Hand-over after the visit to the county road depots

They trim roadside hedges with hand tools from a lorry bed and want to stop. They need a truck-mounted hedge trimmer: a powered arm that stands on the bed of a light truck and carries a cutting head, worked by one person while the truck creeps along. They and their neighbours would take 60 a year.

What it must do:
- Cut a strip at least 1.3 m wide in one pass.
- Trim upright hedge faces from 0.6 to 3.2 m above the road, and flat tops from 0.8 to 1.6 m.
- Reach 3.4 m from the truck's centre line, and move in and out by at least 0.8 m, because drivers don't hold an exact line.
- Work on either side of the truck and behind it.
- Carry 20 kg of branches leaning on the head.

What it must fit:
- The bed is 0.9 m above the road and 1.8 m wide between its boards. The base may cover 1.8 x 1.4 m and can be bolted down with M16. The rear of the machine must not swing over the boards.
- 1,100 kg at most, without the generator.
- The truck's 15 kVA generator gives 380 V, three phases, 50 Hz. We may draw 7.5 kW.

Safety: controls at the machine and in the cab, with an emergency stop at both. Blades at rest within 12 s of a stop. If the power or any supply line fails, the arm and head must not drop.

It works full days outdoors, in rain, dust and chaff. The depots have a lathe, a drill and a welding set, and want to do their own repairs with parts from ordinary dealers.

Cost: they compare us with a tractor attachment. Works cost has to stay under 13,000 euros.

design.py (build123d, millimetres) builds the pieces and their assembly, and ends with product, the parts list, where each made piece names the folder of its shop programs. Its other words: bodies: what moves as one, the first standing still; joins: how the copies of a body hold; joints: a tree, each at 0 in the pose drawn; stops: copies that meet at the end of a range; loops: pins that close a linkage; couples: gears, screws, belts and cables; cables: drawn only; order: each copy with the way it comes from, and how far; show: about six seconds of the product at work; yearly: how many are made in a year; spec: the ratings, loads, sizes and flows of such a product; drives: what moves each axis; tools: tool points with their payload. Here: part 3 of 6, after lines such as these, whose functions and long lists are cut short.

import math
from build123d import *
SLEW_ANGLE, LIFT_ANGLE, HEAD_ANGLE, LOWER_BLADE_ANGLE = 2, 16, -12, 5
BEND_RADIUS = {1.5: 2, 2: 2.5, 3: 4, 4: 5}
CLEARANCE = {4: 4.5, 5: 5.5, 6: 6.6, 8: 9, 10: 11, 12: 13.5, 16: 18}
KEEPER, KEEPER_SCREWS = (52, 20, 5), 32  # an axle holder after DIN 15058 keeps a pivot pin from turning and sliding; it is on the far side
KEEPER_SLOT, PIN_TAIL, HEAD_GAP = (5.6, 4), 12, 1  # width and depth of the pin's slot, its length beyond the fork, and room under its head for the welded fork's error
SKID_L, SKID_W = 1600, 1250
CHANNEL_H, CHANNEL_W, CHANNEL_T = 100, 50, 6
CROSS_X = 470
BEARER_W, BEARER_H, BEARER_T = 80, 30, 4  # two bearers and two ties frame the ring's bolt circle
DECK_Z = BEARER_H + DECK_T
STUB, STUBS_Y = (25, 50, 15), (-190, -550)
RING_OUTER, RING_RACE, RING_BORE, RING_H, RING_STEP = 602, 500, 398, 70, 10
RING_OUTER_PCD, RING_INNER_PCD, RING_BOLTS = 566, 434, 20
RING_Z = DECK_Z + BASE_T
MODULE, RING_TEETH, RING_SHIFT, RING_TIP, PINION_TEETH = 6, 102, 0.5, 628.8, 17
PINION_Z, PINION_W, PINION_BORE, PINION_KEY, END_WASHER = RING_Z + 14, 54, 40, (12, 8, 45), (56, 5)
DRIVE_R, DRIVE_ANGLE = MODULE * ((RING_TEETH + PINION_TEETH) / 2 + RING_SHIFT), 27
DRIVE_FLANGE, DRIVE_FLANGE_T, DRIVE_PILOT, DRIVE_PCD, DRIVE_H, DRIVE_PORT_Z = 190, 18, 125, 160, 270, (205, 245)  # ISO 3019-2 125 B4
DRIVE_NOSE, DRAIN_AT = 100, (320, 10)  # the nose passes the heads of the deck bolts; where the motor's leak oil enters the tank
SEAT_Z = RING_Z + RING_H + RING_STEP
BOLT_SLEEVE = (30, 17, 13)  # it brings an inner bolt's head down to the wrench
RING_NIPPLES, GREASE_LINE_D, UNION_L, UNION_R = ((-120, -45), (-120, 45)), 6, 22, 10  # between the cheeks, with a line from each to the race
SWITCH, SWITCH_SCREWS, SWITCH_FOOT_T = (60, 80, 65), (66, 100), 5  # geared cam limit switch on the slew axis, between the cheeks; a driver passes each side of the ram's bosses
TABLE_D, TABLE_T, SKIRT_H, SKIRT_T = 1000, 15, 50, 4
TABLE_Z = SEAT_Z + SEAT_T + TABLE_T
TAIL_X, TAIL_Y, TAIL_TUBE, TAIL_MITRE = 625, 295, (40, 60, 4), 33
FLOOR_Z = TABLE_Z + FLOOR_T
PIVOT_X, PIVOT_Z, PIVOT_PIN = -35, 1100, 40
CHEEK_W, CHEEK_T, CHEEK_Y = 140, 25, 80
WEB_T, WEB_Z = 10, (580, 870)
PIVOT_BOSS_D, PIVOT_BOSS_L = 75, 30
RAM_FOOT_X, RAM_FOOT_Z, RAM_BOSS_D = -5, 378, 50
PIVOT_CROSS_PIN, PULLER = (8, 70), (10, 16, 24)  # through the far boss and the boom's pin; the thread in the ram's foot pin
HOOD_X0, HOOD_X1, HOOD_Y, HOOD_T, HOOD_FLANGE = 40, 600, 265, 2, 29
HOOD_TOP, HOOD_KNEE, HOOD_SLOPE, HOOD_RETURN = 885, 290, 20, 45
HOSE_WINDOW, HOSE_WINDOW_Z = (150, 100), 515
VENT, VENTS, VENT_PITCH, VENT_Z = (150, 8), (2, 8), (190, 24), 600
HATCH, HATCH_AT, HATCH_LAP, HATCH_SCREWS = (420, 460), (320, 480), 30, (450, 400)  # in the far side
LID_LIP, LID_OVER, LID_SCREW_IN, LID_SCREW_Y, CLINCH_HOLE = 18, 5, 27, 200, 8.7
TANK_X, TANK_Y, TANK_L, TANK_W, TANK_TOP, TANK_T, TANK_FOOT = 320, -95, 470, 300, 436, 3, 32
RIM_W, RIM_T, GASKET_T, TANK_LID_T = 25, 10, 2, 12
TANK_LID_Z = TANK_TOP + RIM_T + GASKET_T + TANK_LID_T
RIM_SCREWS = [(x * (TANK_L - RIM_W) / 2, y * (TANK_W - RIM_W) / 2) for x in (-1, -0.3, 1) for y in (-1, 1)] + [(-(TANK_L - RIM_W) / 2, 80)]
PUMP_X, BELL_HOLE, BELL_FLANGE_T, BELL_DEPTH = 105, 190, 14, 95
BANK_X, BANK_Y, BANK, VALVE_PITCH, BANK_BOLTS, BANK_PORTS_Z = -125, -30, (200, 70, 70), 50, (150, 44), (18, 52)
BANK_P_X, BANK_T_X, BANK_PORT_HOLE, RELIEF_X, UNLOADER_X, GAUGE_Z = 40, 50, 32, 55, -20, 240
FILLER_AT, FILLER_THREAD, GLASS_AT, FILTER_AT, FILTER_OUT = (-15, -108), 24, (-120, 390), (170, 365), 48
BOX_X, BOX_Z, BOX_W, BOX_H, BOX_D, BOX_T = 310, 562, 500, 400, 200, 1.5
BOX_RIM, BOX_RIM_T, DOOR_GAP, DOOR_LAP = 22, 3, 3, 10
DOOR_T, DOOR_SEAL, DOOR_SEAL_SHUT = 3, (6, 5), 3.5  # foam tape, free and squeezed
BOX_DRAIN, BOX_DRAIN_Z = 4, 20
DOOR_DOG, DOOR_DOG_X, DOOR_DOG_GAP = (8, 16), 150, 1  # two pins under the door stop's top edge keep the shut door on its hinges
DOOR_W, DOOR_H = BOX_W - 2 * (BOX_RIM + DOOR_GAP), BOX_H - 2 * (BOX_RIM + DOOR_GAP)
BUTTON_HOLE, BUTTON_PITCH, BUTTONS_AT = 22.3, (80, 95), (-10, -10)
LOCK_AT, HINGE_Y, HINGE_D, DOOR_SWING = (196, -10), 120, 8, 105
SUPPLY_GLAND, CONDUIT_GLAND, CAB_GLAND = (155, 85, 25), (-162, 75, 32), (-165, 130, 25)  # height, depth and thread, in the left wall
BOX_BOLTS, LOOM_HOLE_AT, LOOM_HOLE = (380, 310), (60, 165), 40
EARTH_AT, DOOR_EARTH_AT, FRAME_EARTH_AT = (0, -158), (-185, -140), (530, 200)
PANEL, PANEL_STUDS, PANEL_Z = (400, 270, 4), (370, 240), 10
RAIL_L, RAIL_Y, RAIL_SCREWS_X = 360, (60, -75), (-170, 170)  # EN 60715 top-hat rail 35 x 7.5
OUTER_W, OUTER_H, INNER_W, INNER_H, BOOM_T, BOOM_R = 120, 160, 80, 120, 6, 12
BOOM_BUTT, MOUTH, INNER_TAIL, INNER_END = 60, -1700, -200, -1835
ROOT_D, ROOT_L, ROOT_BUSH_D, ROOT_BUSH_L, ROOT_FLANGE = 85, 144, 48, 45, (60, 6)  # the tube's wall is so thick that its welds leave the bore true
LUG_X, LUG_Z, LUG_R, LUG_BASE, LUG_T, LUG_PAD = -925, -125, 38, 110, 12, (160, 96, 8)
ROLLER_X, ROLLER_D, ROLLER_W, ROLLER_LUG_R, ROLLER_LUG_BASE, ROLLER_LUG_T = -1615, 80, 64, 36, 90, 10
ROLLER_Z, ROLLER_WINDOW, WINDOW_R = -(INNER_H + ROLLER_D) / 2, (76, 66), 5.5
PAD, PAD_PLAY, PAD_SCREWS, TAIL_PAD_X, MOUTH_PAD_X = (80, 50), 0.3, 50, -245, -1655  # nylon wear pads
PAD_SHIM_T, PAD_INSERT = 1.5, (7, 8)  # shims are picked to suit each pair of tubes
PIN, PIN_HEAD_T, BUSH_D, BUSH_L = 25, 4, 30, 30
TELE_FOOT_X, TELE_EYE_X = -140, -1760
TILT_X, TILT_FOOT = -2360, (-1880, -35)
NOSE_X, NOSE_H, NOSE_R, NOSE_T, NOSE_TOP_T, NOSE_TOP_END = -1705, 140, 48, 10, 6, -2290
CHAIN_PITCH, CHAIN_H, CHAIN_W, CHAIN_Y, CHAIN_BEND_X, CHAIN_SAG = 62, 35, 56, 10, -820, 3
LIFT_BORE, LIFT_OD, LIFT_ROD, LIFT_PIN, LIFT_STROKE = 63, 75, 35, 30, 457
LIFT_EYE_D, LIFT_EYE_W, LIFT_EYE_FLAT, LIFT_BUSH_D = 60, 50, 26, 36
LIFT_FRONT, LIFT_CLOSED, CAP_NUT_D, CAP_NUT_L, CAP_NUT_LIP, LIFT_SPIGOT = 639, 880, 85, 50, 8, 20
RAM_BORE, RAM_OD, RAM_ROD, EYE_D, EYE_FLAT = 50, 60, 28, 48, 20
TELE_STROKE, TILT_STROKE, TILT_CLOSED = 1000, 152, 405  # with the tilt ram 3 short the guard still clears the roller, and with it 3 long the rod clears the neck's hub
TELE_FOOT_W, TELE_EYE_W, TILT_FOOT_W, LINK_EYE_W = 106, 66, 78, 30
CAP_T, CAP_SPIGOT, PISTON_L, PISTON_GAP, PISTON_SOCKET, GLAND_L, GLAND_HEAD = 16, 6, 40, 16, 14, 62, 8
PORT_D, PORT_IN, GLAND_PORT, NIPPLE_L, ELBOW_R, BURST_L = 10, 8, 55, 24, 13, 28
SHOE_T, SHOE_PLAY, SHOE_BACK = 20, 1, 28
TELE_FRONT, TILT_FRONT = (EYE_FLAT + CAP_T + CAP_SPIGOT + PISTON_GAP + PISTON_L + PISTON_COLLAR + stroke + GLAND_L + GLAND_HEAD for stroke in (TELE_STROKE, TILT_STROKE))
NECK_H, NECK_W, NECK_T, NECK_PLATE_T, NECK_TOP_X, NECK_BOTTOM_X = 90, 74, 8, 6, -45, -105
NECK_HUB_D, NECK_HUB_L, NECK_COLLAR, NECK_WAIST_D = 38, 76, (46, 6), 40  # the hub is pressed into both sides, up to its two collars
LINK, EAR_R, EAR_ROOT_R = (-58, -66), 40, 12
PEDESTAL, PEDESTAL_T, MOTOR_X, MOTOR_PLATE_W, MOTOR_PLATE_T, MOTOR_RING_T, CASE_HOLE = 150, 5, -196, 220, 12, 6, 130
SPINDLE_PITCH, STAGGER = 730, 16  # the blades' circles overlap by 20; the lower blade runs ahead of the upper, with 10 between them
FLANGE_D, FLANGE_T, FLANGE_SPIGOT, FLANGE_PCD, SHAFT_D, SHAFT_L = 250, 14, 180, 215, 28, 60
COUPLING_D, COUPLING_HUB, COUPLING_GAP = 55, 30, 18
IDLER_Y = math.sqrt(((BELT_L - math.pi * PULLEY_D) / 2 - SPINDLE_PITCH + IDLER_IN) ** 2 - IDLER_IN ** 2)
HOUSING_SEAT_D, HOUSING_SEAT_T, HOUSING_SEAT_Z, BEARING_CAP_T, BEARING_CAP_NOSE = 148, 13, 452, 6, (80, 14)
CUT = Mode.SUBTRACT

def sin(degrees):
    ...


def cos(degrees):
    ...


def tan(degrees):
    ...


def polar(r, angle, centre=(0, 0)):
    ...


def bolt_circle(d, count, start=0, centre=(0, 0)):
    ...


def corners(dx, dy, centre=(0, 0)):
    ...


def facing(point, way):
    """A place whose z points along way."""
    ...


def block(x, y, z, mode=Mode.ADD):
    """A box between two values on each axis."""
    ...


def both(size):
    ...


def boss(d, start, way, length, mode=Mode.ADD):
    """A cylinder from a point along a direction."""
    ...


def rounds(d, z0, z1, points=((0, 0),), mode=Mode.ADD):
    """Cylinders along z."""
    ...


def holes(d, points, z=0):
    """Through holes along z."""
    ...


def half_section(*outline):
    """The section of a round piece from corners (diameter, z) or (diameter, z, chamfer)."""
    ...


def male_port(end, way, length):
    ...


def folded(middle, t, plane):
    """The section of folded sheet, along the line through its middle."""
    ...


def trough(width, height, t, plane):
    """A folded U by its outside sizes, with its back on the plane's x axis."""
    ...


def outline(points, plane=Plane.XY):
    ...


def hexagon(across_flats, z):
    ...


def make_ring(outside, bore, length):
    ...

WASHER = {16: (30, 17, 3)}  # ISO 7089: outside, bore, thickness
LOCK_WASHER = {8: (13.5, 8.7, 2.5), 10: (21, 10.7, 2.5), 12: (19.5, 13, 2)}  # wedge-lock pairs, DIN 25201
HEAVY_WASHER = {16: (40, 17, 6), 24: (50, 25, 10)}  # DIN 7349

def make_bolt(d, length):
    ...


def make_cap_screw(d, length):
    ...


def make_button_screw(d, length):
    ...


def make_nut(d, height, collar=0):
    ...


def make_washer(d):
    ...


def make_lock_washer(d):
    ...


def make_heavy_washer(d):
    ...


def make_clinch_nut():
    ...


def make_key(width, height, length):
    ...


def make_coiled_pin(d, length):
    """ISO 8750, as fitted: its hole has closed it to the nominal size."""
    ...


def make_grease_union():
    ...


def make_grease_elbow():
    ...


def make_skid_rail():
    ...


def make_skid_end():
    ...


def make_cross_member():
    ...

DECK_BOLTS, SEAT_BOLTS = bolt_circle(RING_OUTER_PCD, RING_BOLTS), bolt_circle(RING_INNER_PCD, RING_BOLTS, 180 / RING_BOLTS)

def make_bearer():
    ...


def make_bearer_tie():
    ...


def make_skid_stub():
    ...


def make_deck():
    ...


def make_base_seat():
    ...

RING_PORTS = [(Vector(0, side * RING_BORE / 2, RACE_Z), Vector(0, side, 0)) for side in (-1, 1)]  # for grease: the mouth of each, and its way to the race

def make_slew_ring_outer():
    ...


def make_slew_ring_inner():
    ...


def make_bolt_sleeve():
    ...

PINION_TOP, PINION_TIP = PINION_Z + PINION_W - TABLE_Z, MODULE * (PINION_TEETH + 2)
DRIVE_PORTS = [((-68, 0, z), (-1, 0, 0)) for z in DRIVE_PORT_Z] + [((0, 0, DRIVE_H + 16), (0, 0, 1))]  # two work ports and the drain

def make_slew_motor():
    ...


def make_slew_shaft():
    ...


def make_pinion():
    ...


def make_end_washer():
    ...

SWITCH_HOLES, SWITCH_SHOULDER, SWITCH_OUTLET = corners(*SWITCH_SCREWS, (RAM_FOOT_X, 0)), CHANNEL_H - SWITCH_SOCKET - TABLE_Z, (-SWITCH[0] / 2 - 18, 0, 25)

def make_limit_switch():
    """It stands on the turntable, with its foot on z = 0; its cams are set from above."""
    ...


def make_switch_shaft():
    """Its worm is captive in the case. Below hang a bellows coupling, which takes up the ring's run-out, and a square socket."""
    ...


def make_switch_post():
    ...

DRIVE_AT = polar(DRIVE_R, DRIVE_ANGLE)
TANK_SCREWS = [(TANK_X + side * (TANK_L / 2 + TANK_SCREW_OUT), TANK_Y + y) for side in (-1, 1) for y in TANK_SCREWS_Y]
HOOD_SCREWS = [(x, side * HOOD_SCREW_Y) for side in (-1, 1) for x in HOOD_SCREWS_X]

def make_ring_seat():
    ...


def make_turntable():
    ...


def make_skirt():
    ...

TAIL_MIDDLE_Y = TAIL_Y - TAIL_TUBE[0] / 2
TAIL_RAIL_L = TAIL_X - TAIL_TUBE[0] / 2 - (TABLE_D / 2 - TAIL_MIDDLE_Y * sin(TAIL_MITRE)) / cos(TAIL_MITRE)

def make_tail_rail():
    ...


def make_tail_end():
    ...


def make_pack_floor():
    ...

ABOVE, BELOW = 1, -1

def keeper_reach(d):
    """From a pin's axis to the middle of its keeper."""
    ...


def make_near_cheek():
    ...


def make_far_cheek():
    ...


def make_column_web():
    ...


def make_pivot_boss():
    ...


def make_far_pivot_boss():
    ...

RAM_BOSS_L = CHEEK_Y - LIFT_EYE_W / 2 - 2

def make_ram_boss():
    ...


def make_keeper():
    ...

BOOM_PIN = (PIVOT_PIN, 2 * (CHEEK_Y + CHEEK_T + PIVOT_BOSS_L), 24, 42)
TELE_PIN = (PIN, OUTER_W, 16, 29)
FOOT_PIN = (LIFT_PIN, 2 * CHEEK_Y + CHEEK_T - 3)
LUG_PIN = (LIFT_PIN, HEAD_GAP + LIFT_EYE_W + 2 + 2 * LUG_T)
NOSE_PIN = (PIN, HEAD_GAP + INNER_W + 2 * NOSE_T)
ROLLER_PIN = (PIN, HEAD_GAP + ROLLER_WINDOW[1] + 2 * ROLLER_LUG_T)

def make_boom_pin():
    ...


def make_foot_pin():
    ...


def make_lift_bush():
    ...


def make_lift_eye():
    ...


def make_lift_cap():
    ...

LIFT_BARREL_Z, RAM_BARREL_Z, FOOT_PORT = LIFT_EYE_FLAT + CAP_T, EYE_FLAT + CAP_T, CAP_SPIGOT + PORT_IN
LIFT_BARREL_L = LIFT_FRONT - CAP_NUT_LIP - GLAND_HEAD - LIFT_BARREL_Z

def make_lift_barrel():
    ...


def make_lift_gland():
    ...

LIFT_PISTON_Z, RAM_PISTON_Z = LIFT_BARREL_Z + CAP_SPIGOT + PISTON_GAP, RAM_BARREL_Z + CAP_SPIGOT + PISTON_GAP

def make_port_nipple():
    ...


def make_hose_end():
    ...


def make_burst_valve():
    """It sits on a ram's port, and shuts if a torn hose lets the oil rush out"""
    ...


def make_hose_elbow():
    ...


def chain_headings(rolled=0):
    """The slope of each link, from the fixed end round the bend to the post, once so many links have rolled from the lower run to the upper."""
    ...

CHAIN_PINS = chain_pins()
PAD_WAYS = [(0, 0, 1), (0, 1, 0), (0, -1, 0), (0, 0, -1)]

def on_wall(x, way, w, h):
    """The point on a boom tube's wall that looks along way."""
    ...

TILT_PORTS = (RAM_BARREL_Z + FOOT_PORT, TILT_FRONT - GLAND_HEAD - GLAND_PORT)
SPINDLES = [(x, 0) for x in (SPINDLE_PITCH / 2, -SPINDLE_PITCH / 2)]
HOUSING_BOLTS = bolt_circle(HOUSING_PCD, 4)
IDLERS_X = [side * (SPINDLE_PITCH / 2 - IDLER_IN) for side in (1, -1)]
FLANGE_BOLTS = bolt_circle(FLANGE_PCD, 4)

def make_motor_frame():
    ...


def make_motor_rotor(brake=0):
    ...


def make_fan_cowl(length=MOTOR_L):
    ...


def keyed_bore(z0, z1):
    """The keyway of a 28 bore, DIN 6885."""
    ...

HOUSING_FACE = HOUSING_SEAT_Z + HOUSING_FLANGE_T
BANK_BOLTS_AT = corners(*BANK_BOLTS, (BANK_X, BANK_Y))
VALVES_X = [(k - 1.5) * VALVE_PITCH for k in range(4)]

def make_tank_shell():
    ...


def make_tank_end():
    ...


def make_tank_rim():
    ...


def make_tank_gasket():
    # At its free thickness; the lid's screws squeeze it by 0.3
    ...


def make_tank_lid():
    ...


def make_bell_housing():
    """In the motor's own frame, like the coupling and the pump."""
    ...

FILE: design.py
def make_pump_coupling():
    with BuildPart() as coupling:
        revolve(half_section((SHAFT_D, 30), (COUPLING_D, 30), (COUPLING_D, 60), (COUPLING_D - 4, 60), (COUPLING_D - 4, 72), (COUPLING_D, 72), (COUPLING_D, 96), (18, 96), (18, 72),
                             (0, 72), (0, SHAFT_L), (SHAFT_D, SHAFT_L)), Axis.Z)
        keyed_bore(30, SHAFT_L)
    return coupling.part


PUMP_FACE = BELL_FLANGE_T + BELL_DEPTH
PUMP_OUTLET, PUMP_OUTLET_WAY = (*polar(58, 135), PUMP_FACE + 50), (*polar(1, 135), 0)


def make_gear_pump():
    with BuildPart() as pump:
        with BuildSketch(Plane.XY.offset(PUMP_FACE)):
            RectangleRounded(110, 86, 20, rotation=45)
        extrude(amount=92)
        rounds(36.5, PUMP_FACE - 5, PUMP_FACE)
        rounds(18, 72, PUMP_FACE)
        male_port(PUMP_OUTLET, PUMP_OUTLET_WAY, 20)
        boss(26, (0, 0, PUMP_FACE + 50), -Vector(PUMP_OUTLET_WAY), 70)  # suction pipe and strainer
        rounds(44, PUMP_FACE + 30, PUMP_FACE + 150, [polar(-70, 135)])
    return pump.part


BANK_PORTS = [(x, z) for x in VALVES_X for z in BANK_PORTS_Z] + [(BANK_T_X, BANK[2] / 2)]


def make_manifold():
    length, width, height = BANK
    with BuildPart() as manifold:
        block(both(length), both(width), (0, height))
        for x, z in BANK_PORTS:
            male_port((x, width / 2 + 16, z), (0, 1, 0), 16)
        male_port((BANK_P_X, 0, -TANK_LID_T - 16), (0, 0, -1), TANK_LID_T + 16)
        rounds(8, 0, 18, corners(*BANK_BOLTS), CUT)
        boss(30, (RELIEF_X, -width / 2, height / 2), (0, -1, 0), 40)  # relief valve, set to 12 MPa
        boss(12, (RELIEF_X, -width / 2, height / 2), (0, -1, 0), 62)
    return manifold.part


def make_sandwich_valve(cap_d):
    with BuildPart() as valve:
        block(both(46), both(90), (0, 40))
        boss(cap_d, (0, -58, 20), (0, 1, 0), 116)
    return valve.part


def make_holding_valve():
    return make_sandwich_valve(24)


def make_throttle_valve():
    return make_sandwich_valve(16)


COIL_Y, COIL_PLUG_Z = 72, 82


def make_solenoid_valve():
    with BuildPart() as valve:
        block(both(46), both(76), (0, 50))  # ISO 4401 size 03
        boss(20, (0, -108, 25), (0, 1, 0), 216)
        for side in (-1, 1):
            boss(45, (0, side * 40, 25), (0, side, 0), 54)
            block(both(28), (side * (COIL_Y - 14), side * (COIL_Y + 14)), (42, COIL_PLUG_Z))  # keyed plug, EN 175301-803
    return valve.part


UNLOADER_PLUG = (-46, 0, 44)


def make_unloading_valve():
    with BuildPart() as valve:
        extrude(hexagon(24, 0), 20)
        rounds(36, 20, 68)
        block((UNLOADER_PLUG[0], 0), both(28), (UNLOADER_PLUG[2] - 14, UNLOADER_PLUG[2] + 14))  # keyed plug, EN 175301-803
    return valve.part


def make_pressure_gauge():
    """On a stem at the manifold's end, with its dial toward the hatch."""
    x, foot = -BANK[0] / 2 - 12, BANK[2] / 2
    with BuildPart() as gauge:
        block((x - 9, -BANK[0] / 2), both(18), (foot - 9, foot + 9))
        rounds(12, foot, GAUGE_Z, [(x, 0)])
        boss(63, (x, -14, GAUGE_Z), (0, 1, 0), 28)
        boss(56, (x, 12, GAUGE_Z), (0, 1, 0), 2, CUT)
    return gauge.part


FILTER_INLET = (0, FILTER_OUT, 36)


def make_return_filter():
    """The head's outlet goes through the tank's wall, below the oil; the can screws off downward."""
    with BuildPart() as head:
        block(both(60), (0, FILTER_OUT + 30), both(40))
        boss(22, (0, 0, 0), (0, -1, 0), 10)
        male_port(FILTER_INLET, (0, 0, 1), 16)
        rounds(76, -130, -20, [(0, FILTER_OUT)])
        fillet(head.edges().sort_by(Axis.Z)[0], 8)
    return head.part


def make_filler_cap():
    with BuildPart() as cap:
        revolve(half_section((0, -TANK_LID_T), (FILLER_THREAD, -TANK_LID_T), (FILLER_THREAD, 0), (32, 0), (32, 8), (44, 8), (44, 30, 5), (0, 30)), Axis.Z)
    return cap.part


def make_oil_glass():
    with BuildPart() as glass:
        rounds(22, -10, 0)
        extrude(hexagon(32, 0), 8)
        rounds(20, 6, 8, mode=CUT)
    return glass.part


# Hood

HOOD_EAVE = HOOD_TOP - (HOOD_X1 - HOOD_KNEE) * tan(HOOD_SLOPE)
SLOPE_L = (HOOD_X1 - HOOD_KNEE) / cos(HOOD_SLOPE)
SLOPE = Location((HOOD_KNEE, 0, HOOD_TOP), (0, HOOD_SLOPE, 0))
LID_SCREWS = [(x, y) for x in (LID_SCREW_IN, SLOPE_L - LID_SCREW_IN) for y in both(2 * LID_SCREW_Y)]
BOX_BOLTS_AT = corners(*BOX_BOLTS)
HATCH_PLANE = Plane((HATCH_AT[0], HOOD_Y, HATCH_AT[1]), (-1, 0, 0), (0, 1, 0))


def make_hood_side(side):
    y = side * (HOOD_Y - HOOD_T / 2)
    with BuildPart() as wall:
        extrude(folded([(y, HOOD_TOP), (y, FLOOR_Z + HOOD_T / 2), (side * (HOOD_Y + HOOD_FLANGE), FLOOR_Z + HOOD_T / 2)], HOOD_T, Plane.YZ.offset(HOOD_X0)), HOOD_X1 - HOOD_X0, dir=(1, 0, 0))
        with BuildSketch(Plane.XZ) as gable:
            Polygon((HOOD_X0, FLOOR_Z), (HOOD_X1, FLOOR_Z), (HOOD_X1, HOOD_EAVE), (HOOD_KNEE, HOOD_TOP), (HOOD_X0, HOOD_TOP), align=None)
            fillet(gable.vertices().sort_by(Axis.Y)[2:], BEND_RADIUS[HOOD_T] + HOOD_T)
        extrude(amount=2 * HOOD_Y, both=True, mode=Mode.INTERSECT)
        rounds(CLEARANCE[8], FLOOR_Z, FLOOR_Z + HOOD_T, HOOD_SCREWS, CUT)
        if side < 0:
            for (x, z), d in [(at, CLINCH_HOLE) for at in BOX_BOLTS_AT] + [(LOOM_HOLE_AT, LOOM_HOLE)]:
                boss(d, (BOX_X + x, -HOOD_Y, BOX_Z + z), (0, 1, 0), HOOD_T, CUT)
        else:
            with BuildSketch(HATCH_PLANE):
                RectangleRounded(*HATCH, 15)
                with Locations(*corners(*HATCH_SCREWS)):
                    Circle(CLINCH_HOLE / 2)
            extrude(amount=-HOOD_T, mode=CUT)
    return wall.part


def vents(plane):
    with BuildSketch(plane) as slots:
        with GridLocations(*VENT_PITCH, *VENTS):
            SlotOverall(*VENT)
    extrude(slots.sketch, HOOD_T, mode=CUT)


def clinch_holes(points):
    for x, y in points:
        boss(CLINCH_HOLE, (SLOPE * Pos(x, y, 0)).position, (-sin(HOOD_SLOPE), 0, -cos(HOOD_SLOPE)), HOOD_T, CUT)


def make_hood_near_side():
    return make_hood_side(-1)


def make_hood_far_side():
    return make_hood_side(1)


def make_hatch():
    with BuildPart() as hatch:
        with BuildSketch():
            RectangleRounded(*[side + 2 * HATCH_LAP for side in HATCH], 15)
        extrude(amount=HOOD_T)
        vents(Plane((0, VENT_Z - HATCH_AT[1], 0)))
        holes(CLEARANCE[6], corners(*HATCH_SCREWS))
    return hatch.part


def make_hood_front():
    half = HOOD_T / 2
    knee = (HOOD_KNEE - half * tan(HOOD_SLOPE / 2), HOOD_TOP - half)
    with BuildPart() as front:
        extrude(folded([(HOOD_X0 + half, FLOOR_Z), (HOOD_X0 + half, HOOD_TOP - half), knee, polar(HOOD_RETURN, -HOOD_SLOPE, knee)], HOOD_T, Plane.XZ), HOOD_Y - HOOD_T, both=True)
        with BuildSketch(Plane.YZ.offset(HOOD_X0)):
            with Locations((0, HOSE_WINDOW_Z)):
                RectangleRounded(*HOSE_WINDOW, 15)
        extrude(amount=HOOD_T, mode=CUT)
        clinch_holes(LID_SCREWS[:2])
    return front.part


def make_hood_back():
    half = HOOD_T / 2
    eave = (HOOD_X1 - half, HOOD_EAVE - half * tan(45 - HOOD_SLOPE / 2))
    with BuildPart() as back:
        extrude(folded([(eave[0], FLOOR_Z), eave, polar(HOOD_RETURN, 180 - HOOD_SLOPE, eave)], HOOD_T, Plane.XZ), HOOD_Y - HOOD_T, both=True)
        vents(Plane((HOOD_X1, 0, VENT_Z), (0, 1, 0), (-1, 0, 0)))
        clinch_holes(LID_SCREWS[2:])
    return back.part


def make_window_grommet():
    with BuildPart() as grommet:
        for grow, z, height in ((6, -2, 2), (0, 0, HOOD_T), (6, HOOD_T, 2)):
            with BuildSketch(Plane.XY.offset(z)):
                RectangleRounded(HOSE_WINDOW[1] + grow, HOSE_WINDOW[0] + grow, 15 + grow / 2)
                RectangleRounded(HOSE_WINDOW[1] - 8, HOSE_WINDOW[0] - 8, 11, mode=CUT)
            extrude(amount=height)
    return grommet.part


def make_hood_lid():
    y = HOOD_Y + BEND_RADIUS[HOOD_T] + HOOD_T / 2
    with BuildPart() as lid:
        extrude(folded([(-y, -LID_LIP + HOOD_T), (-y, HOOD_T / 2), (y, HOOD_T / 2), (y, -LID_LIP + HOOD_T)], HOOD_T, Plane.YZ), SLOPE_L + LID_OVER, dir=(1, 0, 0))
        holes(CLEARANCE[6], LID_SCREWS)
    return lid.part


# Control box: z runs from its back to its door

BUTTONS = [[(BUTTONS_AT[0] + (k - 1.5) * BUTTON_PITCH[0], BUTTONS_AT[1] + row * BUTTON_PITCH[1]) for k in range(4)] for row in (1, 0, -1)]
TRAY_D = BOX_D - BOX_RIM_T
DOOR_Z = TRAY_D + DOOR_SEAL_SHUT
HINGE_AT, STOP_BACK = (-(DOOR_W + DOOR_GAP) / 2, DOOR_Z + DOOR_T + HINGE_D / 2), DOOR_SEAL_SHUT + BOX_T
BUTTON_SPOTS = [spot for row in BUTTONS for spot in row]
RAIL_SCREWS = [(x, y) for y in RAIL_Y for x in RAIL_SCREWS_X]
RAIL_Z = PANEL_Z + PANEL[2]
BUTTON_DEPTH, PLUG_D, HANDLE_W = 42, 76, 70


def make_box_tray():
    """Back, roof and floor in one; the two sides close it with unbroken seams."""
    with BuildPart() as tray:
        extrude(trough(BOX_H, TRAY_D, BOX_T, Plane.YZ), BOX_W / 2 - BOX_T, both=True)
        holes(CLEARANCE[6], BOX_BOLTS_AT)
        holes(CLINCH_HOLE, corners(*PANEL_STUDS))
        holes(LOOM_HOLE, [LOOM_HOLE_AT])
        boss(BOX_DRAIN, (0, -BOX_H / 2, BOX_DRAIN_Z), (0, 1, 0), BOX_T, CUT)
    return tray.part


def make_box_side(glands):
    with BuildPart() as side:
        with BuildSketch() as flat:
            Rectangle(BOX_H, TRAY_D, align=(Align.CENTER, Align.MIN))
            fillet(flat.vertices().group_by(Axis.Y)[0], BEND_RADIUS[BOX_T] + BOX_T)
        extrude(amount=BOX_T)
        for y, z, thread in glands:
            holes(thread + 0.4, [(y, z)])
    return side.part


def make_box_gland_side():
    return make_box_side((SUPPLY_GLAND, CONDUIT_GLAND, CAB_GLAND))


def make_box_lock_side():
    return make_box_side(())


def make_box_frame(width, height, rim, t):
    with BuildPart() as frame:
        with BuildSketch():
            RectangleRounded(width, height, 2)
            RectangleRounded(width - 2 * rim, height - 2 * rim, 4, mode=CUT)
        extrude(amount=t)
    return frame.part


def make_box_rim():
    return make_box_frame(BOX_W, BOX_H, BOX_RIM, BOX_RIM_T)


def make_door_stop():
    return make_box_frame(BOX_W - 20, BOX_H - 20, BOX_RIM + DOOR_LAP - 10, BOX_T)


def make_door_seal():
    return make_box_frame(DOOR_W - 1, DOOR_H - 1, *DOOR_SEAL)


def make_door():
    with BuildPart() as door:
        with BuildSketch():
            RectangleRounded(DOOR_W, DOOR_H, 3)
        extrude(amount=DOOR_T)
        holes(BUTTON_HOLE, BUTTON_SPOTS + [LOCK_AT])
    return door.part


DOOR_DOGS = [(x, BOX_H / 2 - BOX_RIM - DOOR_LAP - DOOR_DOG_GAP - DOOR_DOG[0] / 2) for x in both(2 * DOOR_DOG_X)]


def make_door_dog():
    d, length = DOOR_DOG
    with BuildPart() as dog:
        revolve(half_section((0, 0), (d, 0), (d, length, 1), (0, length)), Axis.Z)
    return dog.part


def make_hinge_pin():
    """The frame's half of a weld-on lift-off hinge: the pin points up along z, and y into the box. Its heel stops the open door."""
    r = HINGE_D / 2
    heel = [polar(r, 90 - DOOR_SWING), polar(r, 270 - DOOR_SWING)]
    with BuildPart() as hinge:
        rounds(HINGE_D, -20, 0)
        block((-14, -DOOR_GAP / 2), (0, HINGE_AT[1] - BOX_D), (-20, 0))
        extrude(outline(heel + [polar(HINGE_D, -DOOR_SWING, corner) for corner in heel[::-1]]), 20, dir=(0, 0, -1))
        rounds(4, 0, 16)
    return hinge.part


def make_hinge_leaf():
    r = HINGE_D / 2
    with BuildPart() as hinge:
        rounds(HINGE_D, 0, 20)
        block((DOOR_GAP / 2, 14), (r - 2, r), (0, 20))
        rounds(4.1, 0, 17, mode=CUT)
    return hinge.part


def make_lock_body():
    with BuildPart() as lock:
        revolve(half_section((12.1, -16), (22, -16), (22, DOOR_T), (28, DOOR_T), (28, DOOR_T + 5, 2), (12.1, DOOR_T + 5)), Axis.Z)
    return lock.part


def make_lock_barrel():
    with BuildPart() as barrel:
        rounds(12, -16, DOOR_T + 5)
        block((-9, 9), (-1, 1), (DOOR_T + 5, DOOR_T + 26))  # key, with its spare hanging from it
        block((6, 42), (-1, 1), (DOOR_T + 12, DOOR_T + 24))
        block(both(8), both(8), (-19.5, -16))
        rounds(5, -19.5, -9, mode=CUT)
    return barrel.part


def make_lock_cam():
    with BuildPart() as cam:
        extrude(outline([(-9, -20), (19, -20), (19, -STOP_BACK - 2.5), (33, -STOP_BACK - 2.5), (33, -STOP_BACK), (16.5, -STOP_BACK), (16.5, -16), (-9, -16)], Plane.XZ), 8, both=True)
        block(both(8.05), both(8.05), (-20, -16), CUT)
    return cam.part


def make_ring_nut(thread):
    with BuildPart() as nut:
        extrude(hexagon(thread + 5, 0), -5)
        holes(thread, [(0, 0)])
    return nut.part


def make_button(head=24, height=14):
    with BuildPart() as button:
        revolve(half_section((0, -BUTTON_DEPTH), (20, -BUTTON_DEPTH), (20, -12), (22, -12), (22, DOOR_T), (29, DOOR_T), (29, DOOR_T + 9, 2), (22, DOOR_T + 9), (22, DOOR_T + height - 4), (head, DOOR_T + height - 4),
                             (head, DOOR_T + height, 2), (0, DOOR_T + height)), Axis.Z)
    return button.part

def make_stop_button():
    with BuildPart() as button:
        revolve(half_section((0, -BUTTON_DEPTH), (20, -BUTTON_DEPTH), (20, -12), (22, -12), (22, DOOR_T), (29, DOOR_T), (29, DOOR_T + 10, 2), (18, DOOR_T + 10), (18, DOOR_T + 20),
                             (40, DOOR_T + 20), (40, DOOR_T + 28), (26, DOOR_T + 33), (0, DOOR_T + 34)), Axis.Z)
    return button.part


def make_cable_gland(thread, bore):
    with BuildPart() as gland:
        revolve(half_section((0, -9), (thread, -9), (thread, 4), (thread + 3, 4), (thread + 3, 30, 2), (0, 30)), Axis.Z)
        extrude(hexagon(thread + 7, 0), 5)
        holes(bore, [(0, 0)])
    return gland.part


def make_earth_stud():
    with BuildPart() as stud:
        rounds(10, 0, 4)
        rounds(8, 4, 14)
    return stud.part


def make_supply_plug():
    """IEC 60309, five poles, 32 A; the cable enters at z = 0."""
    with BuildPart() as plug:
        revolve(half_section((0, 0), (36, 0, 3), (42, 30), (PLUG_D - 8, 50), (PLUG_D - 8, 105), (PLUG_D, 105, 1), (PLUG_D, 115, 1), (63, 115), (63, 160, 1), (58, 160), (58, 118), (0, 118)), Axis.Z)
        rounds(6, 118, 155, bolt_circle(30, 5))
    return plug.part


def make_cab_handle():
    with BuildPart() as handle:
        revolve(half_section((0, 0), (24, 0, 2), (40, 50), (0, 50)), Axis.Z)
        with BuildSketch(Plane.XY.offset(50)):
            RectangleRounded(HANDLE_W, HANDLE_W, 12)
        extrude(amount=290)
        for y, z in [(y, z) for z in range(130, 300, 37) for y in (-16, 16)] + [(0, 315)]:  # four pairs of jog buttons, the cutter's start and stop, and the reset
            boss(22, (HANDLE_W / 2, y, z), (1, 0, 0), 6)
        boss(36, (HANDLE_W / 2, 0, 85), (1, 0, 0), 22)  # emergency stop
    return handle.part


def make_grommet(t):
    with BuildPart() as grommet:
        revolve(half_section((34, -2), (48, -2), (48, 0), (LOOM_HOLE, 0), (LOOM_HOLE, t), (48, t), (48, t + 2), (34, t + 2)), Axis.Z)
    return grommet.part


def make_gear_panel():
    with BuildPart() as panel:
        with BuildSketch():
            RectangleRounded(*PANEL[:2], 5)
        extrude(amount=PANEL[2])
        holes(CLEARANCE[6], corners(*PANEL_STUDS))
        holes(4, RAIL_SCREWS)
    return panel.part


def make_din_rail():
    half = [(13.5, 0), (13.5, 6.5), (17.5, 6.5), (17.5, 7.5), (12.5, 7.5), (12.5, 1)]
    with BuildPart() as rail:
        extrude(outline(half + [(-y, z) for y, z in half[::-1]], Plane.YZ), RAIL_L / 2, both=True)
        holes(CLEARANCE[4], [(x, 0) for x in RAIL_SCREWS_X])
    return rail.part


def make_rail_device(width, height, depth, nose=45):
    """Switchgear with a sprung foot that clips round the rail."""
    with BuildPart() as device:
        block(both(width), both(height), (4, 0.7 * depth))
        block(both(width), both(nose), (0.7 * depth, depth))
        block(both(width), both(35), (6.5, 7.5), CUT)
        block(both(width), both(33.8), (4, 6.5), CUT)
    return device.part


# Where the links stand

SKID = Location((0, 0, 0), (0, 0, SLEW_ANGLE))
BOOM = Location((PIVOT_X, 0, PIVOT_Z), (0, LIFT_ANGLE, 0))
WRIST = BOOM * Location((TILT_X, 0, 0), (0, HEAD_ANGLE, 0))
HEAD = WRIST * Rot(0, -90, 0)  # x along the head, z forward
UPPER, LOWER = (HEAD * Pos(x, y, 0) for x, y in SPINDLES)
ROTORS = (UPPER, LOWER * Rot(0, 0, LOWER_BLADE_ANGLE))
BLADES = (ROTORS[0], ROTORS[1] * Pos(0, 0, STAGGER))
IDLERS = [HEAD * Pos(x, IDLER_Y, 0) for x in IDLERS_X]
CUTTER_MOTOR = UPPER * Pos(0, 0, -MOTOR_X) * Rot(0, 0, -90)
DRIVE = Pos(*DRIVE_AT, TABLE_Z)
MOTOR_RING = UPPER * Pos(0, 0, MOTOR_RING_T - MOTOR_X) * Rot(180, 0, 0) * Rot(0, 0, 45)
LIMIT = Pos(0, 0, TABLE_Z)
GREASE_UNIONS = [Location((*spot, TABLE_Z - TABLE_T), (180, 0, 0)) for spot in RING_NIPPLES]
GREASE_ELBOWS = [Pos(0, 0, RING_Z) * Plane(mouth, (-1, 0, 0), -inward).location for mouth, inward in RING_PORTS]
PINION = DRIVE * Rot(0, 0, DRIVE_ANGLE + (DRIVE_ANGLE - SLEW_ANGLE) * RING_TEETH / PINION_TEETH)
TANK = Pos(TANK_X, TANK_Y, 0)
GLASS = TANK * facing((GLASS_AT[0], TANK_W / 2, GLASS_AT[1]), (0, 1, 0))
FILTER = TANK * Pos(FILTER_AT[0], TANK_W / 2, FILTER_AT[1])
LID = TANK * Pos(0, 0, TANK_LID_Z)
PUMP = LID * Pos(PUMP_X, 0, BELL_FLANGE_T) * Rot(180, 0, 0) * Rot(0, 0, 45)
VALVES = LID * Pos(BANK_X, BANK_Y, 0)
UNLOADER = VALVES * Location((UNLOADER_X, -BANK[1] / 2, BANK[2] / 2), (90, 0, 0))
HATCH_PLACE = HATCH_PLANE.location
BOX = Location((BOX_X, -HOOD_Y, BOX_Z), (90, 0, 0))
DOOR = BOX * Pos(0, 0, DOOR_Z)
LATCH = DOOR * Location((*LOCK_AT, 0), (0, 0, -90))
WORLD, FLIP = Location(), Rot(180, 0, 0)


def at(frame, x=0, y=0, z=0):
    return list((frame * Pos(x, y, z)).position)


def way(frame, x, y, z):
    return list((frame * Pos(x, y, z)).position - frame.position)


def ram(foot, eye):
    """A ram's frame, with its ports on +x, and its length between the pins."""
    line = Vector(eye) - Vector(foot)
    return Location(foot, (0, math.degrees(math.atan2(line.X, line.Z)), 0)), line.length


LIFT, LIFT_LENGTH = ram((RAM_FOOT_X, 0, RAM_FOOT_Z), at(BOOM, LUG_X, 0, LUG_Z))
TILT, TILT_LENGTH = ram(at(BOOM, TILT_FOOT[0], 0, TILT_FOOT[1]), at(WRIST, LINK[0], 0, LINK[1]))
TELE, TELE_LENGTH = ram(at(BOOM, TELE_FOOT_X), at(BOOM, TELE_EYE_X))
LIFT_PISTON = LIFT * Pos(0, 0, LIFT_PISTON_Z + LIFT_LENGTH - LIFT_CLOSED)
RAM_PISTONS = (TELE * Pos(0, 0, RAM_PISTON_Z), TILT * Pos(0, 0, RAM_PISTON_Z + TILT_LENGTH - TILT_CLOSED))
LIFT_GLAND = LIFT * Pos(0, 0, LIFT_FRONT - CAP_NUT_LIP) * FLIP
RAM_GLANDS = (TELE * Pos(0, 0, TELE_FRONT) * FLIP, TILT * Pos(0, 0, TILT_FRONT) * FLIP)
FOOT_EYE, ROD_EYE = Rot(90, 0, 90), Rot(-90, 0, 90)
LIFT_EYES = (LIFT * FOOT_EYE, LIFT * Pos(0, 0, LIFT_LENGTH) * ROD_EYE)
TILT_EYES = (TILT * FOOT_EYE, TILT * Pos(0, 0, TILT_LENGTH) * ROD_EYE)
LIFT_NIPPLES = [LIFT * Pos(LIFT_OD / 2, 0, LIFT_BARREL_Z + z) * Rot(0, 90, 0) for z in (FOOT_PORT, LIFT_BARREL_L - GLAND_PORT)]
TILT_NIPPLES = [TILT * Pos(RAM_OD / 2, 0, z) * Rot(0, 90, 0) for z in TILT_PORTS]
TELE_ELBOWS = [TELE * Rot(0, 0, turn) * Pos(RAM_OD / 2, 0, z) * Rot(0, 90, 0) for turn, z in ((180, RAM_BARREL_Z + FOOT_PORT), (0, TELE_FRONT - GLAND_HEAD - GLAND_PORT))]
SHOE = TELE * Pos(0, 0, TELE_FRONT - SHOE_BACK)
DRAIN_NIPPLE = Pos(*DRAIN_AT, TANK_LID_Z)
BURST_VALVES = [nipple * Pos(0, 0, NIPPLE_L) for nipple in LIFT_NIPPLES[:1] + TILT_NIPPLES]  # on each port that the weight of boom or head can load
HOSE_ELBOWS = [BURST_VALVES[0] * Pos(0, 0, BURST_L) * Rot(0, 0, 180), LIFT_NIPPLES[1] * Pos(0, 0, NIPPLE_L)]
HOSE_ENDS = ([valve * Pos(0, 0, BURST_L) for valve in BURST_VALVES[1:]] + [elbow * Pos(NIPPLE_L, 0, ELBOW_R) * Rot(0, 90, 0) for elbow in TELE_ELBOWS]
             + [DRIVE * facing(*port) for port in DRIVE_PORTS[:2]]
             + [VALVES * facing((x, BANK[1] / 2 + 16, z), (0, 1, 0)) for x in VALVES_X for z in BANK_PORTS_Z]
             + [VALVES * Pos(BANK_P_X, 0, -TANK_LID_T - 16) * FLIP, PUMP * facing(PUMP_OUTLET, PUMP_OUTLET_WAY)]
             + [VALVES * facing((BANK_T_X, BANK[1] / 2 + 16, BANK[2] / 2), (0, 1, 0)), FILTER * Pos(*FILTER_INLET)]
             + [DRIVE * facing(*DRIVE_PORTS[2]), DRAIN_NIPPLE * Pos(0, 0, NIPPLE_L)])


def upright(frame, x, y, z):
    """The place of a plate that stands in the frame's x-z plane, with its far face at y."""
    return frame * Location((x, y, z), (90, 0, 0))


def pair(frame, x, inside, t, z):
    """Two upright plates, the near one first, their inner faces at y = -inside and inside."""
    return [upright(frame, x, -inside, z), upright(frame, x, inside + t, z)]


def across(frame, x, y, z):
    """A place whose z points along the frame's +y."""
    return frame * Location((x, y, z), (-90, 0, 0))


def pad_places(x, w, h, count):
    return [BOOM * Plane(on_wall(x, out, w, h), (1, 0, 0), out).location for out in PAD_WAYS[:count]]


def kept(frame, x, z, pin, side, far=None):
    """The places of a pin and of its keeper, which lies above or below it on the fork's far face."""
    d, span = pin
    place = across(frame, x, (far or (span - HEAD_GAP) / 2) - span, z) * Rot(0, 0, 180 * (side == ABOVE))
    return place, place * Pos(0, keeper_reach(d), span)


KEPT_PINS, KEEPERS = zip(kept(WORLD, RAM_FOOT_X, RAM_FOOT_Z, FOOT_PIN, ABOVE, CHEEK_Y + CHEEK_T), kept(BOOM, LUG_X, LUG_Z, LUG_PIN, BELOW), kept(BOOM, ROLLER_X, ROLLER_Z, ROLLER_PIN, BELOW),
                         kept(BOOM, *TILT_FOOT, NOSE_PIN, ABOVE), kept(BOOM, TILT_X, 0, NOSE_PIN, ABOVE))
KEEPER_BOLT_SEATS = [keeper * Pos(x, 0, KEEPER[2]) for keeper in KEEPERS for x in both(KEEPER_SCREWS)]
TELE_PINS = [across(BOOM, x, -TELE_PIN[1] / 2, 0) for x in (TELE_FOOT_X, TELE_EYE_X)]
BOOM_PIN_AT = upright(WORLD, PIVOT_X, BOOM_PIN[1] / 2, PIVOT_Z)
LINK_PIN_AT = across(WRIST, LINK[0], -NECK_W / 2, LINK[1]) * Rot(0, 0, 90)
LIFT_LUGS, ROLLER_LUGS = pair(BOOM, LUG_X, LIFT_EYE_W / 2 + 1, LUG_T, LUG_Z), pair(BOOM, ROLLER_X, ROLLER_WINDOW[1] / 2, ROLLER_LUG_T, ROLLER_Z)
NOSE_PLATES = pair(BOOM, TILT_X, INNER_W / 2, NOSE_T, 0)
BUSHED = [(BOOM * Pos(ROLLER_X, 0, ROLLER_Z), ROLLER_W - 3), (TILT, TILT_FOOT_W), (WRIST, NECK_HUB_L)]
GREASE_POINTS = [BOOM * facing((ROOT_D / 2, 0, 0), (1, 0, 0)), *[across(eye, 0, d / 2, 0) for eyes, d in ((LIFT_EYES, LIFT_EYE_D), (TILT_EYES, EYE_D)) for eye in eyes],
                 WRIST * Pos(0, 0, NECK_WAIST_D / 2), KEPT_PINS[2] * Pos(0, 0, -PIN_HEAD_T) * FLIP, *[Pos(*spot, TABLE_Z) for spot in RING_NIPPLES]]
MOUTH_WALLS = pad_places(MOUTH_PAD_X, OUTER_W, OUTER_H, 3)
PAD_SHIMS = pad_places(TAIL_PAD_X, INNER_W, INNER_H, 4) + [wall * Pos(0, 0, -BOOM_T) * FLIP for wall in MOUTH_WALLS]
TAIL_PADS, MOUTH_PADS = ([shim * Pos(0, 0, PAD_SHIM_T) for shim in shims] for shims in (PAD_SHIMS[:4], PAD_SHIMS[4:]))
BUTT = BOOM * Location((BOOM_BUTT, 0, 0), (0, 90, 0))
CHAIN_LINKS = [BOOM * Location((x, CHAIN_Y, z), (0, -angle, 0)) for (x, z), angle in zip(CHAIN_PINS, chain_headings())]
GLANDS = [BOX * facing((-BOX_W / 2, y, z), (-1, 0, 0)) for y, z, _ in (SUPPLY_GLAND, CONDUIT_GLAND, CAB_GLAND)]
SUPPLY_PLUG, CAB_HANDLE = (Location(spot, (0, 0, -25)) * Rot(0, 90, 0) * Rot(0, 0, 180) for spot in ((1560, -1010, PLUG_D / 2), (1420, -1330, HANDLE_W / 2)))
BOX_SIDES = [BOX * Plane.YZ.offset(x).location for x in (-BOX_W / 2, BOX_W / 2 - BOX_T)]
HINGES = [across(BOX, HINGE_AT[0], y, HINGE_AT[1]) for y in both(2 * HINGE_Y)]
RAILS = [BOX * Pos(0, y, RAIL_Z) for y in RAIL_Y]
BREAKER_X, MONITOR_X, CONTACTORS_X, BRAKE_X, SUPPLY_X, FUSE_X = -126, -77, (-41, 6), 53, 109, 152
TERMINALS_X, WAY_PITCH, SAFETY_X, RELAYS_X = -79, 5, 18.5, [39 + 16.5 * k for k in range(8)]
JOGS = ["lift up", "lift down", "boom out", "boom in", "tilt up", "tilt down", "slew left", "slew right"]
HANDLE_CORES = ["stop 1 out", "stop 1 back", "stop 2 out", "stop 2 back", "reset out", "reset back", "cutter feed", "cutter hold", "cutter start"] + JOGS
WAYS = ["earth"] * 4 + ["24 V"] * 3 + ["0 V"] * 7 + ["safe 24 V"] * 3 + HANDLE_CORES  # of the terminal strip; those of one name are bridged
HOUSING_BOLT_SEATS = [frame * Pos(x, y, HOUSING_FACE + BEARING_CAP_T) for frame in (UPPER, LOWER) for x, y in HOUSING_BOLTS]
QUARTERS = [Rot(0, 0, 90 * k) for k in range(4)]

if __name__ == "__main__":
    def copies(piece, places):
        return [place * piece for place in places]

    def spots(frame, points, z, turn=WORLD):
        return [frame * Pos(x, y, z) * turn for x, y in points]

    assembly = Compound(children=[
        *copies(make_skid_rail(), [across(SKID * turn, 0, -SKID_W / 2, CHANNEL_H / 2) for turn in QUARTERS[::2]]),  # Skid rail
        *copies(make_skid_end(), [across(SKID * turn, 0, -SKID_L / 2, CHANNEL_H / 2) for turn in QUARTERS[1::2]]),  # Skid end
        *copies(make_cross_member(), [across(SKID * turn, 0, -CROSS_X, CHANNEL_H / 2) for turn in QUARTERS[1::2]]),  # Cross member
        *copies(make_bearer(), [SKID * Pos(0, y, BEARER_H / 2) for y in both(RING_OUTER_PCD)]),  # Bearer
        *copies(make_bearer_tie(), [SKID * turn * Pos(0, -RING_OUTER_PCD / 2, BEARER_H / 2) for turn in QUARTERS[1::2]]),  # Bearer tie
        *copies(make_skid_stub(), [SKID * Pos(CHANNEL_W - STUB[0] / 2 - 5 - SKID_L / 2, y, CHANNEL_H) for y in STUBS_Y]),  # Skid stub
        SKID * Pos(0, 0, BEARER_H) * make_deck(),  # Deck-1
        SKID * Pos(0, 0, BEARER_H) * make_switch_post(),  # Switch post-1
        SKID * Pos(0, 0, DECK_Z) * make_base_seat(),  # Base seat-1
        SKID * Pos(0, 0, RING_Z) * make_slew_ring_outer(),  # Slew ring outer-1
        *copies(make_bolt(16, 100), spots(SKID, DECK_BOLTS, RING_Z + RING_H + WASHER[16][2])),  # Deck bolt
        *copies(make_washer(16), spots(SKID, DECK_BOLTS, RING_Z + RING_H)),  # Deck washer
        Pos(0, 0, RING_Z) * make_slew_ring_inner(),  # Slew ring inner-1
        *copies(make_bolt(16, 100), spots(WORLD, SEAT_BOLTS, RING_Z + RING_STEP - BOLT_SLEEVE[2], FLIP)),  # Ring bolt
        *copies(make_bolt_sleeve(), spots(WORLD, SEAT_BOLTS, RING_Z + RING_STEP, FLIP)),  # Bolt sleeve
        *copies(make_grease_elbow(), GREASE_ELBOWS),  # Grease elbow
        *copies(make_grease_union(), GREASE_UNIONS),  # Grease union
        LIMIT * make_limit_switch(),  # Limit switch-1
        SKID * LIMIT * make_switch_shaft(),  # Switch shaft-1
        *copies(make_cap_screw(6, 16), spots(LIMIT, SWITCH_HOLES, SWITCH_FOOT_T)),  # Switch screw

        Pos(0, 0, SEAT_Z) * make_ring_seat(),  # Ring seat-1
        Pos(0, 0, TABLE_Z - TABLE_T) * make_turntable(),  # Turntable-1
        *copies(make_skirt(), [Pos(0, 0, TABLE_Z - TABLE_T - SKIRT_H) * turn for turn in QUARTERS[::2]]),  # Skirt
        *copies(make_tail_rail(), [Pos(TAIL_X - TAIL_TUBE[0] / 2 - TAIL_RAIL_L, y, TABLE_Z - TAIL_TUBE[1] / 2) * turn for y, turn in zip(both(2 * TAIL_MIDDLE_Y), (FLIP, WORLD))]),  # Tail rail
        Location((TAIL_X - TAIL_TUBE[0] / 2, TAIL_MIDDLE_Y, TABLE_Z - TAIL_TUBE[1] / 2), (0, 0, -90)) * make_tail_end(),  # Tail end-1
        Pos(0, 0, TABLE_Z) * make_pack_floor(),  # Pack floor-1
        upright(WORLD, PIVOT_X, -CHEEK_Y, PIVOT_Z) * make_near_cheek(),  # Near cheek-1
        upright(WORLD, PIVOT_X, CHEEK_Y + CHEEK_T, PIVOT_Z) * make_far_cheek(),  # Far cheek-1
        Location((PIVOT_X + CHEEK_W / 2 - 10, 0, sum(WEB_Z) / 2), (0, -90, 0)) * make_column_web(),  # Column web-1
        upright(WORLD, PIVOT_X, -CHEEK_Y - CHEEK_T, PIVOT_Z) * make_pivot_boss(),  # Pivot boss-1
        BOOM_PIN_AT * make_far_pivot_boss(),  # Far pivot boss-1
        *copies(make_ram_boss(), pair(WORLD, RAM_FOOT_X, CHEEK_Y - RAM_BOSS_L, RAM_BOSS_L, RAM_FOOT_Z)),  # Ram boss
        BOOM_PIN_AT * make_boom_pin(),  # Boom pin-1
        BOOM_PIN_AT * Pos(0, 0, BOOM_PIN[1]) * make_heavy_washer(24),  # Boom washer-1
        BOOM_PIN_AT * Pos(0, 0, BOOM_PIN[1] + HEAVY_WASHER[24][2]) * make_nut(24, 21.5, 7.2),  # Boom nut-1
        BOOM_PIN_AT * facing((0, 0, PIVOT_BOSS_L / 2), (1, 0, 0)) * make_coiled_pin(*PIVOT_CROSS_PIN),  # Boom cross pin-1
        KEPT_PINS[0] * make_foot_pin(),  # Foot pin-1
        *copies(make_keeper(), KEEPERS),  # Keeper
        *copies(make_lock_washer(8), KEEPER_BOLT_SEATS),  # Keeper washer
        *copies(make_bolt(8, 16), [seat * Pos(0, 0, LOCK_WASHER[8][2]) for seat in KEEPER_BOLT_SEATS]),  # Keeper bolt

        DRIVE * make_slew_motor(),  # Slew motor-1
        *copies(make_cap_screw(12, 30), spots(DRIVE, bolt_circle(DRIVE_PCD, 4, 45), DRIVE_FLANGE_T)),  # Slew motor screw
        PINION * make_slew_shaft(),  # Slew shaft-1
        PINION * Pos(PINION_BORE / 2 - 5, 0, PINION_TOP - PINION_W + 5) * make_key(*PINION_KEY),  # Pinion key-1
        PINION * Pos(0, 0, PINION_TOP - PINION_W) * make_pinion(),  # Pinion-1
        PINION * Pos(0, 0, PINION_TOP - PINION_W - END_WASHER[1]) * make_end_washer(),  # End washer-1
        PINION * Pos(0, 0, PINION_TOP - PINION_W - END_WASHER[1]) * FLIP * make_lock_washer(10),  # End lock washer-1
        PINION * Pos(0, 0, PINION_TOP - PINION_W - END_WASHER[1] - LOCK_WASHER[10][2]) * FLIP * make_bolt(10, 25),  # End bolt-1

        TANK * Pos(0, 0, FLOOR_Z) * make_tank_shell(),  # Tank shell-1
        *copies(make_tank_end(), [TANK * turn * Pos(TANK_L / 2 - TANK_T, 0, FLOOR_Z) for turn in QUARTERS[::2]]),  # Tank end
        TANK * Pos(0, 0, TANK_TOP) * make_tank_rim(),  # Tank rim-1
        GLASS * make_oil_glass(),  # Oil glass-1
        *copies(make_cap_screw(8, 12), spots(WORLD, TANK_SCREWS, FLOOR_Z + TANK_T)),  # Tank screw
        TANK * Pos(0, 0, TANK_TOP + RIM_T) * make_tank_gasket(),  # Tank gasket-1
        LID * Pos(0, 0, -TANK_LID_T) * make_tank_lid(),  # Tank lid-1
        *copies(make_cap_screw(8, 25), spots(LID, RIM_SCREWS, 0)),  # Tank lid screw
        LID * Pos(*FILLER_AT, 0) * make_filler_cap(),  # Filler cap-1
        PUMP * make_motor_frame(),  # Pump motor-1
        PUMP * make_motor_rotor(),  # Pump rotor-1
        PUMP * make_fan_cowl(),  # Pump cowl-1
        PUMP * make_bell_housing(),  # Bell housing-1
        PUMP * make_pump_coupling(),  # Pump coupling-1
        PUMP * make_gear_pump(),  # Gear pump-1
        *copies(make_cap_screw(12, 40), spots(PUMP, FLANGE_BOLTS, -FLANGE_T, FLIP)),  # Pump bolt
        VALVES * make_manifold(),  # Manifold-1
        *copies(make_holding_valve(), [VALVES * Pos(x, 0, BANK[2]) for x in VALVES_X[:3]]),  # Holding valve
        VALVES * Pos(VALVES_X[3], 0, BANK[2]) * make_throttle_valve(),  # Throttle valve-1
        *copies(make_solenoid_valve(), [VALVES * Pos(x, 0, BANK[2] + 40) for x in VALVES_X]),  # Solenoid valve
        UNLOADER * make_unloading_valve(),  # Unloading valve-1
        VALVES * make_pressure_gauge(),  # Pressure gauge-1
        *copies(make_cap_screw(8, 25), spots(LID, BANK_BOLTS_AT, -TANK_LID_T, FLIP)),  # Manifold screw
        FILTER * make_return_filter(),  # Return filter-1
        *copies(make_hose_end(), HOSE_ENDS),  # Hose end
        *copies(make_hose_elbow(), HOSE_ELBOWS),  # Hose elbow
        *copies(make_burst_valve(), BURST_VALVES),  # Burst valve

        Location() * make_hood_near_side(),  # Hood near side-1
        Location() * make_hood_far_side(),  # Hood far side-1
        Location() * make_hood_front(),  # Hood front-1
        Location() * make_hood_back(),  # Hood back-1
        *copies(make_clinch_nut(), spots(SLOPE, LID_SCREWS, -HOOD_T, FLIP) + spots(BOX, BOX_BOLTS_AT, -HOOD_T, FLIP) + spots(HATCH_PLACE, corners(*HATCH_SCREWS), -HOOD_T, FLIP)),  # Clinch nut
        HATCH_PLACE * make_hatch(),  # Hatch-1
        Location((HOOD_X0, 0, HOSE_WINDOW_Z), (0, 90, 0)) * make_window_grommet(),  # Window grommet-1
        SLOPE * make_hood_lid(),  # Hood lid-1
        *copies(make_button_screw(6, 10), spots(SLOPE, LID_SCREWS, HOOD_T) + spots(HATCH_PLACE, corners(*HATCH_SCREWS), HOOD_T)),  # Hood lid screw
        *copies(make_button_screw(8, 10), spots(WORLD, HOOD_SCREWS, FLOOR_Z + HOOD_T)),  # Hood screw

        BOX * make_box_tray(),  # Box tray-1
        BOX_SIDES[0] * make_box_gland_side(),  # Box gland side-1
        BOX_SIDES[1] * make_box_lock_side(),  # Box lock side-1
        BOX * Pos(0, 0, TRAY_D) * make_box_rim(),  # Box rim-1
        BOX * Pos(0, 0, TRAY_D - BOX_T) * make_door_stop(),  # Door stop-1
        BOX * Pos(0, 0, TRAY_D) * make_door_seal(),  # Door seal-1
        *copies(make_button_screw(6, 10), spots(BOX, BOX_BOLTS_AT, BOX_T)),  # Box screw
        BOX * Pos(*LOOM_HOLE_AT, -HOOD_T) * make_grommet(BOX_T + HOOD_T),  # Grommet-1
        *copies(make_cable_gland(SUPPLY_GLAND[2], 12), GLANDS[::2]),  # Cable gland
        *copies(make_ring_nut(SUPPLY_GLAND[2]), [gland * Pos(0, 0, -BOX_T) for gland in GLANDS[::2]]),  # Gland nut
        *copies(make_earth_stud(), [BOX * Pos(*EARTH_AT, BOX_T), DOOR * Pos(*DOOR_EARTH_AT, 0) * FLIP, Pos(*FRAME_EARTH_AT, FLOOR_Z)]),  # Earth stud
        SUPPLY_PLUG * make_supply_plug(),  # Supply plug-1
        CAB_HANDLE * make_cab_handle(),  # Cab handle-1
        GLANDS[1] * make_cable_gland(CONDUIT_GLAND[2], 24),  # Conduit gland-1
        GLANDS[1] * Pos(0, 0, -BOX_T) * make_ring_nut(CONDUIT_GLAND[2]),  # Conduit gland nut-1
        *copies(make_ring(CLINCH_HOLE, 6, PANEL_Z), spots(BOX, corners(*PANEL_STUDS), 0)),  # Standoff
        BOX * Pos(0, 0, PANEL_Z) * make_gear_panel(),  # Gear panel-1
        *copies(make_button_screw(6, 10), spots(BOX, corners(*PANEL_STUDS), RAIL_Z)),  # Panel screw
        *copies(make_din_rail(), RAILS),  # Din rail
        *copies(make_button_screw(4, 6), spots(BOX, RAIL_SCREWS, RAIL_Z + 1)),  # Rail screw
        RAILS[0] * Pos(BREAKER_X, 0, 0) * make_rail_device(72, 85, 75),  # Main breaker-1
        RAILS[0] * Pos(MONITOR_X, 0, 0) * make_rail_device(23, 80, 70),  # Phase monitor-1
        *copies(make_rail_device(45, 120, 95, 60), [RAILS[0] * Pos(x, 0, 0) for x in CONTACTORS_X]),  # Contactor
        RAILS[0] * Pos(BRAKE_X, 0, 0) * make_rail_device(45, 100, 110, 50),  # Motor brake-1
        RAILS[0] * Pos(SUPPLY_X, 0, 0) * make_rail_device(63, 110, 115, 100),  # Power supply-1
        RAILS[1] * Pos(TERMINALS_X, 0, 0) * make_rail_device(len(WAYS) * WAY_PITCH, 50, 48, 20),  # Terminal strip-1

        RAILS[1] * Pos(SAFETY_X, 0, 0) * make_rail_device(22.5, 99, 110, 50),  # Safety relay-1
        *copies(make_rail_device(16, 75, 62, 30), [RAILS[1] * Pos(x, 0, 0) for x in RELAYS_X]),  # Relay
        RAILS[0] * Pos(FUSE_X, 0, 0) * make_rail_device(18, 80, 66),  # Control fuse-1
        DOOR * make_door(),  # Door-1
        *copies(make_door_dog(), spots(DOOR, DOOR_DOGS, 0, FLIP)),  # Door dog
        *copies(make_hinge_pin(), HINGES),  # Hinge pin
        *copies(make_hinge_leaf(), HINGES),  # Hinge leaf
        DOOR * Pos(*LOCK_AT, 0) * make_lock_body(),  # Lock body-1
        LATCH * make_lock_barrel(),  # Lock barrel-1
        LATCH * make_lock_cam(),  # Lock cam-1
        LATCH * Pos(0, 0, -20) * FLIP * make_button_screw(5, 8),  # Cam screw-1
        *copies(make_button(), spots(DOOR, BUTTONS[0] + BUTTONS[2][1:2], 0)),  # Green button
        *copies(make_button(), spots(DOOR, BUTTONS[1], 0)),  # Yellow button
        *copies(make_button(), spots(DOOR, BUTTONS[2][::2], 0)),  # Red button
        DOOR * Pos(*BUTTONS[2][3], 0) * make_stop_button(),  # Emergency stop-1
        *copies(make_ring_nut(22), spots(DOOR, BUTTON_SPOTS + [LOCK_AT], 0) + [GLASS * Pos(0, 0, -TANK_T), FILTER * facing((0, -TANK_T, 0), (0, 1, 0))]),  # Ring nut

        *copies(make_lift_eye(), LIFT_EYES),  # Lift eye
        *copies(make_lift_bush(), [eye * Pos(0, 0, -LIFT_EYE_W / 2) for eye in LIFT_EYES]),  # Lift bush
        LIFT * Pos(0, 0, LIFT_BARREL_Z) * make_lift_cap(),  # Lift cap-1
        LIFT * Pos(0, 0, LIFT_BARREL_Z) * make_lift_barrel(),  # Lift barrel-1
        *copies(make_port_nipple(), LIFT_NIPPLES + TILT_NIPPLES + [DRAIN_NIPPLE]),  # Port nipple
        LIFT_GLAND * make_lift_gland(),  # Lift gland-1
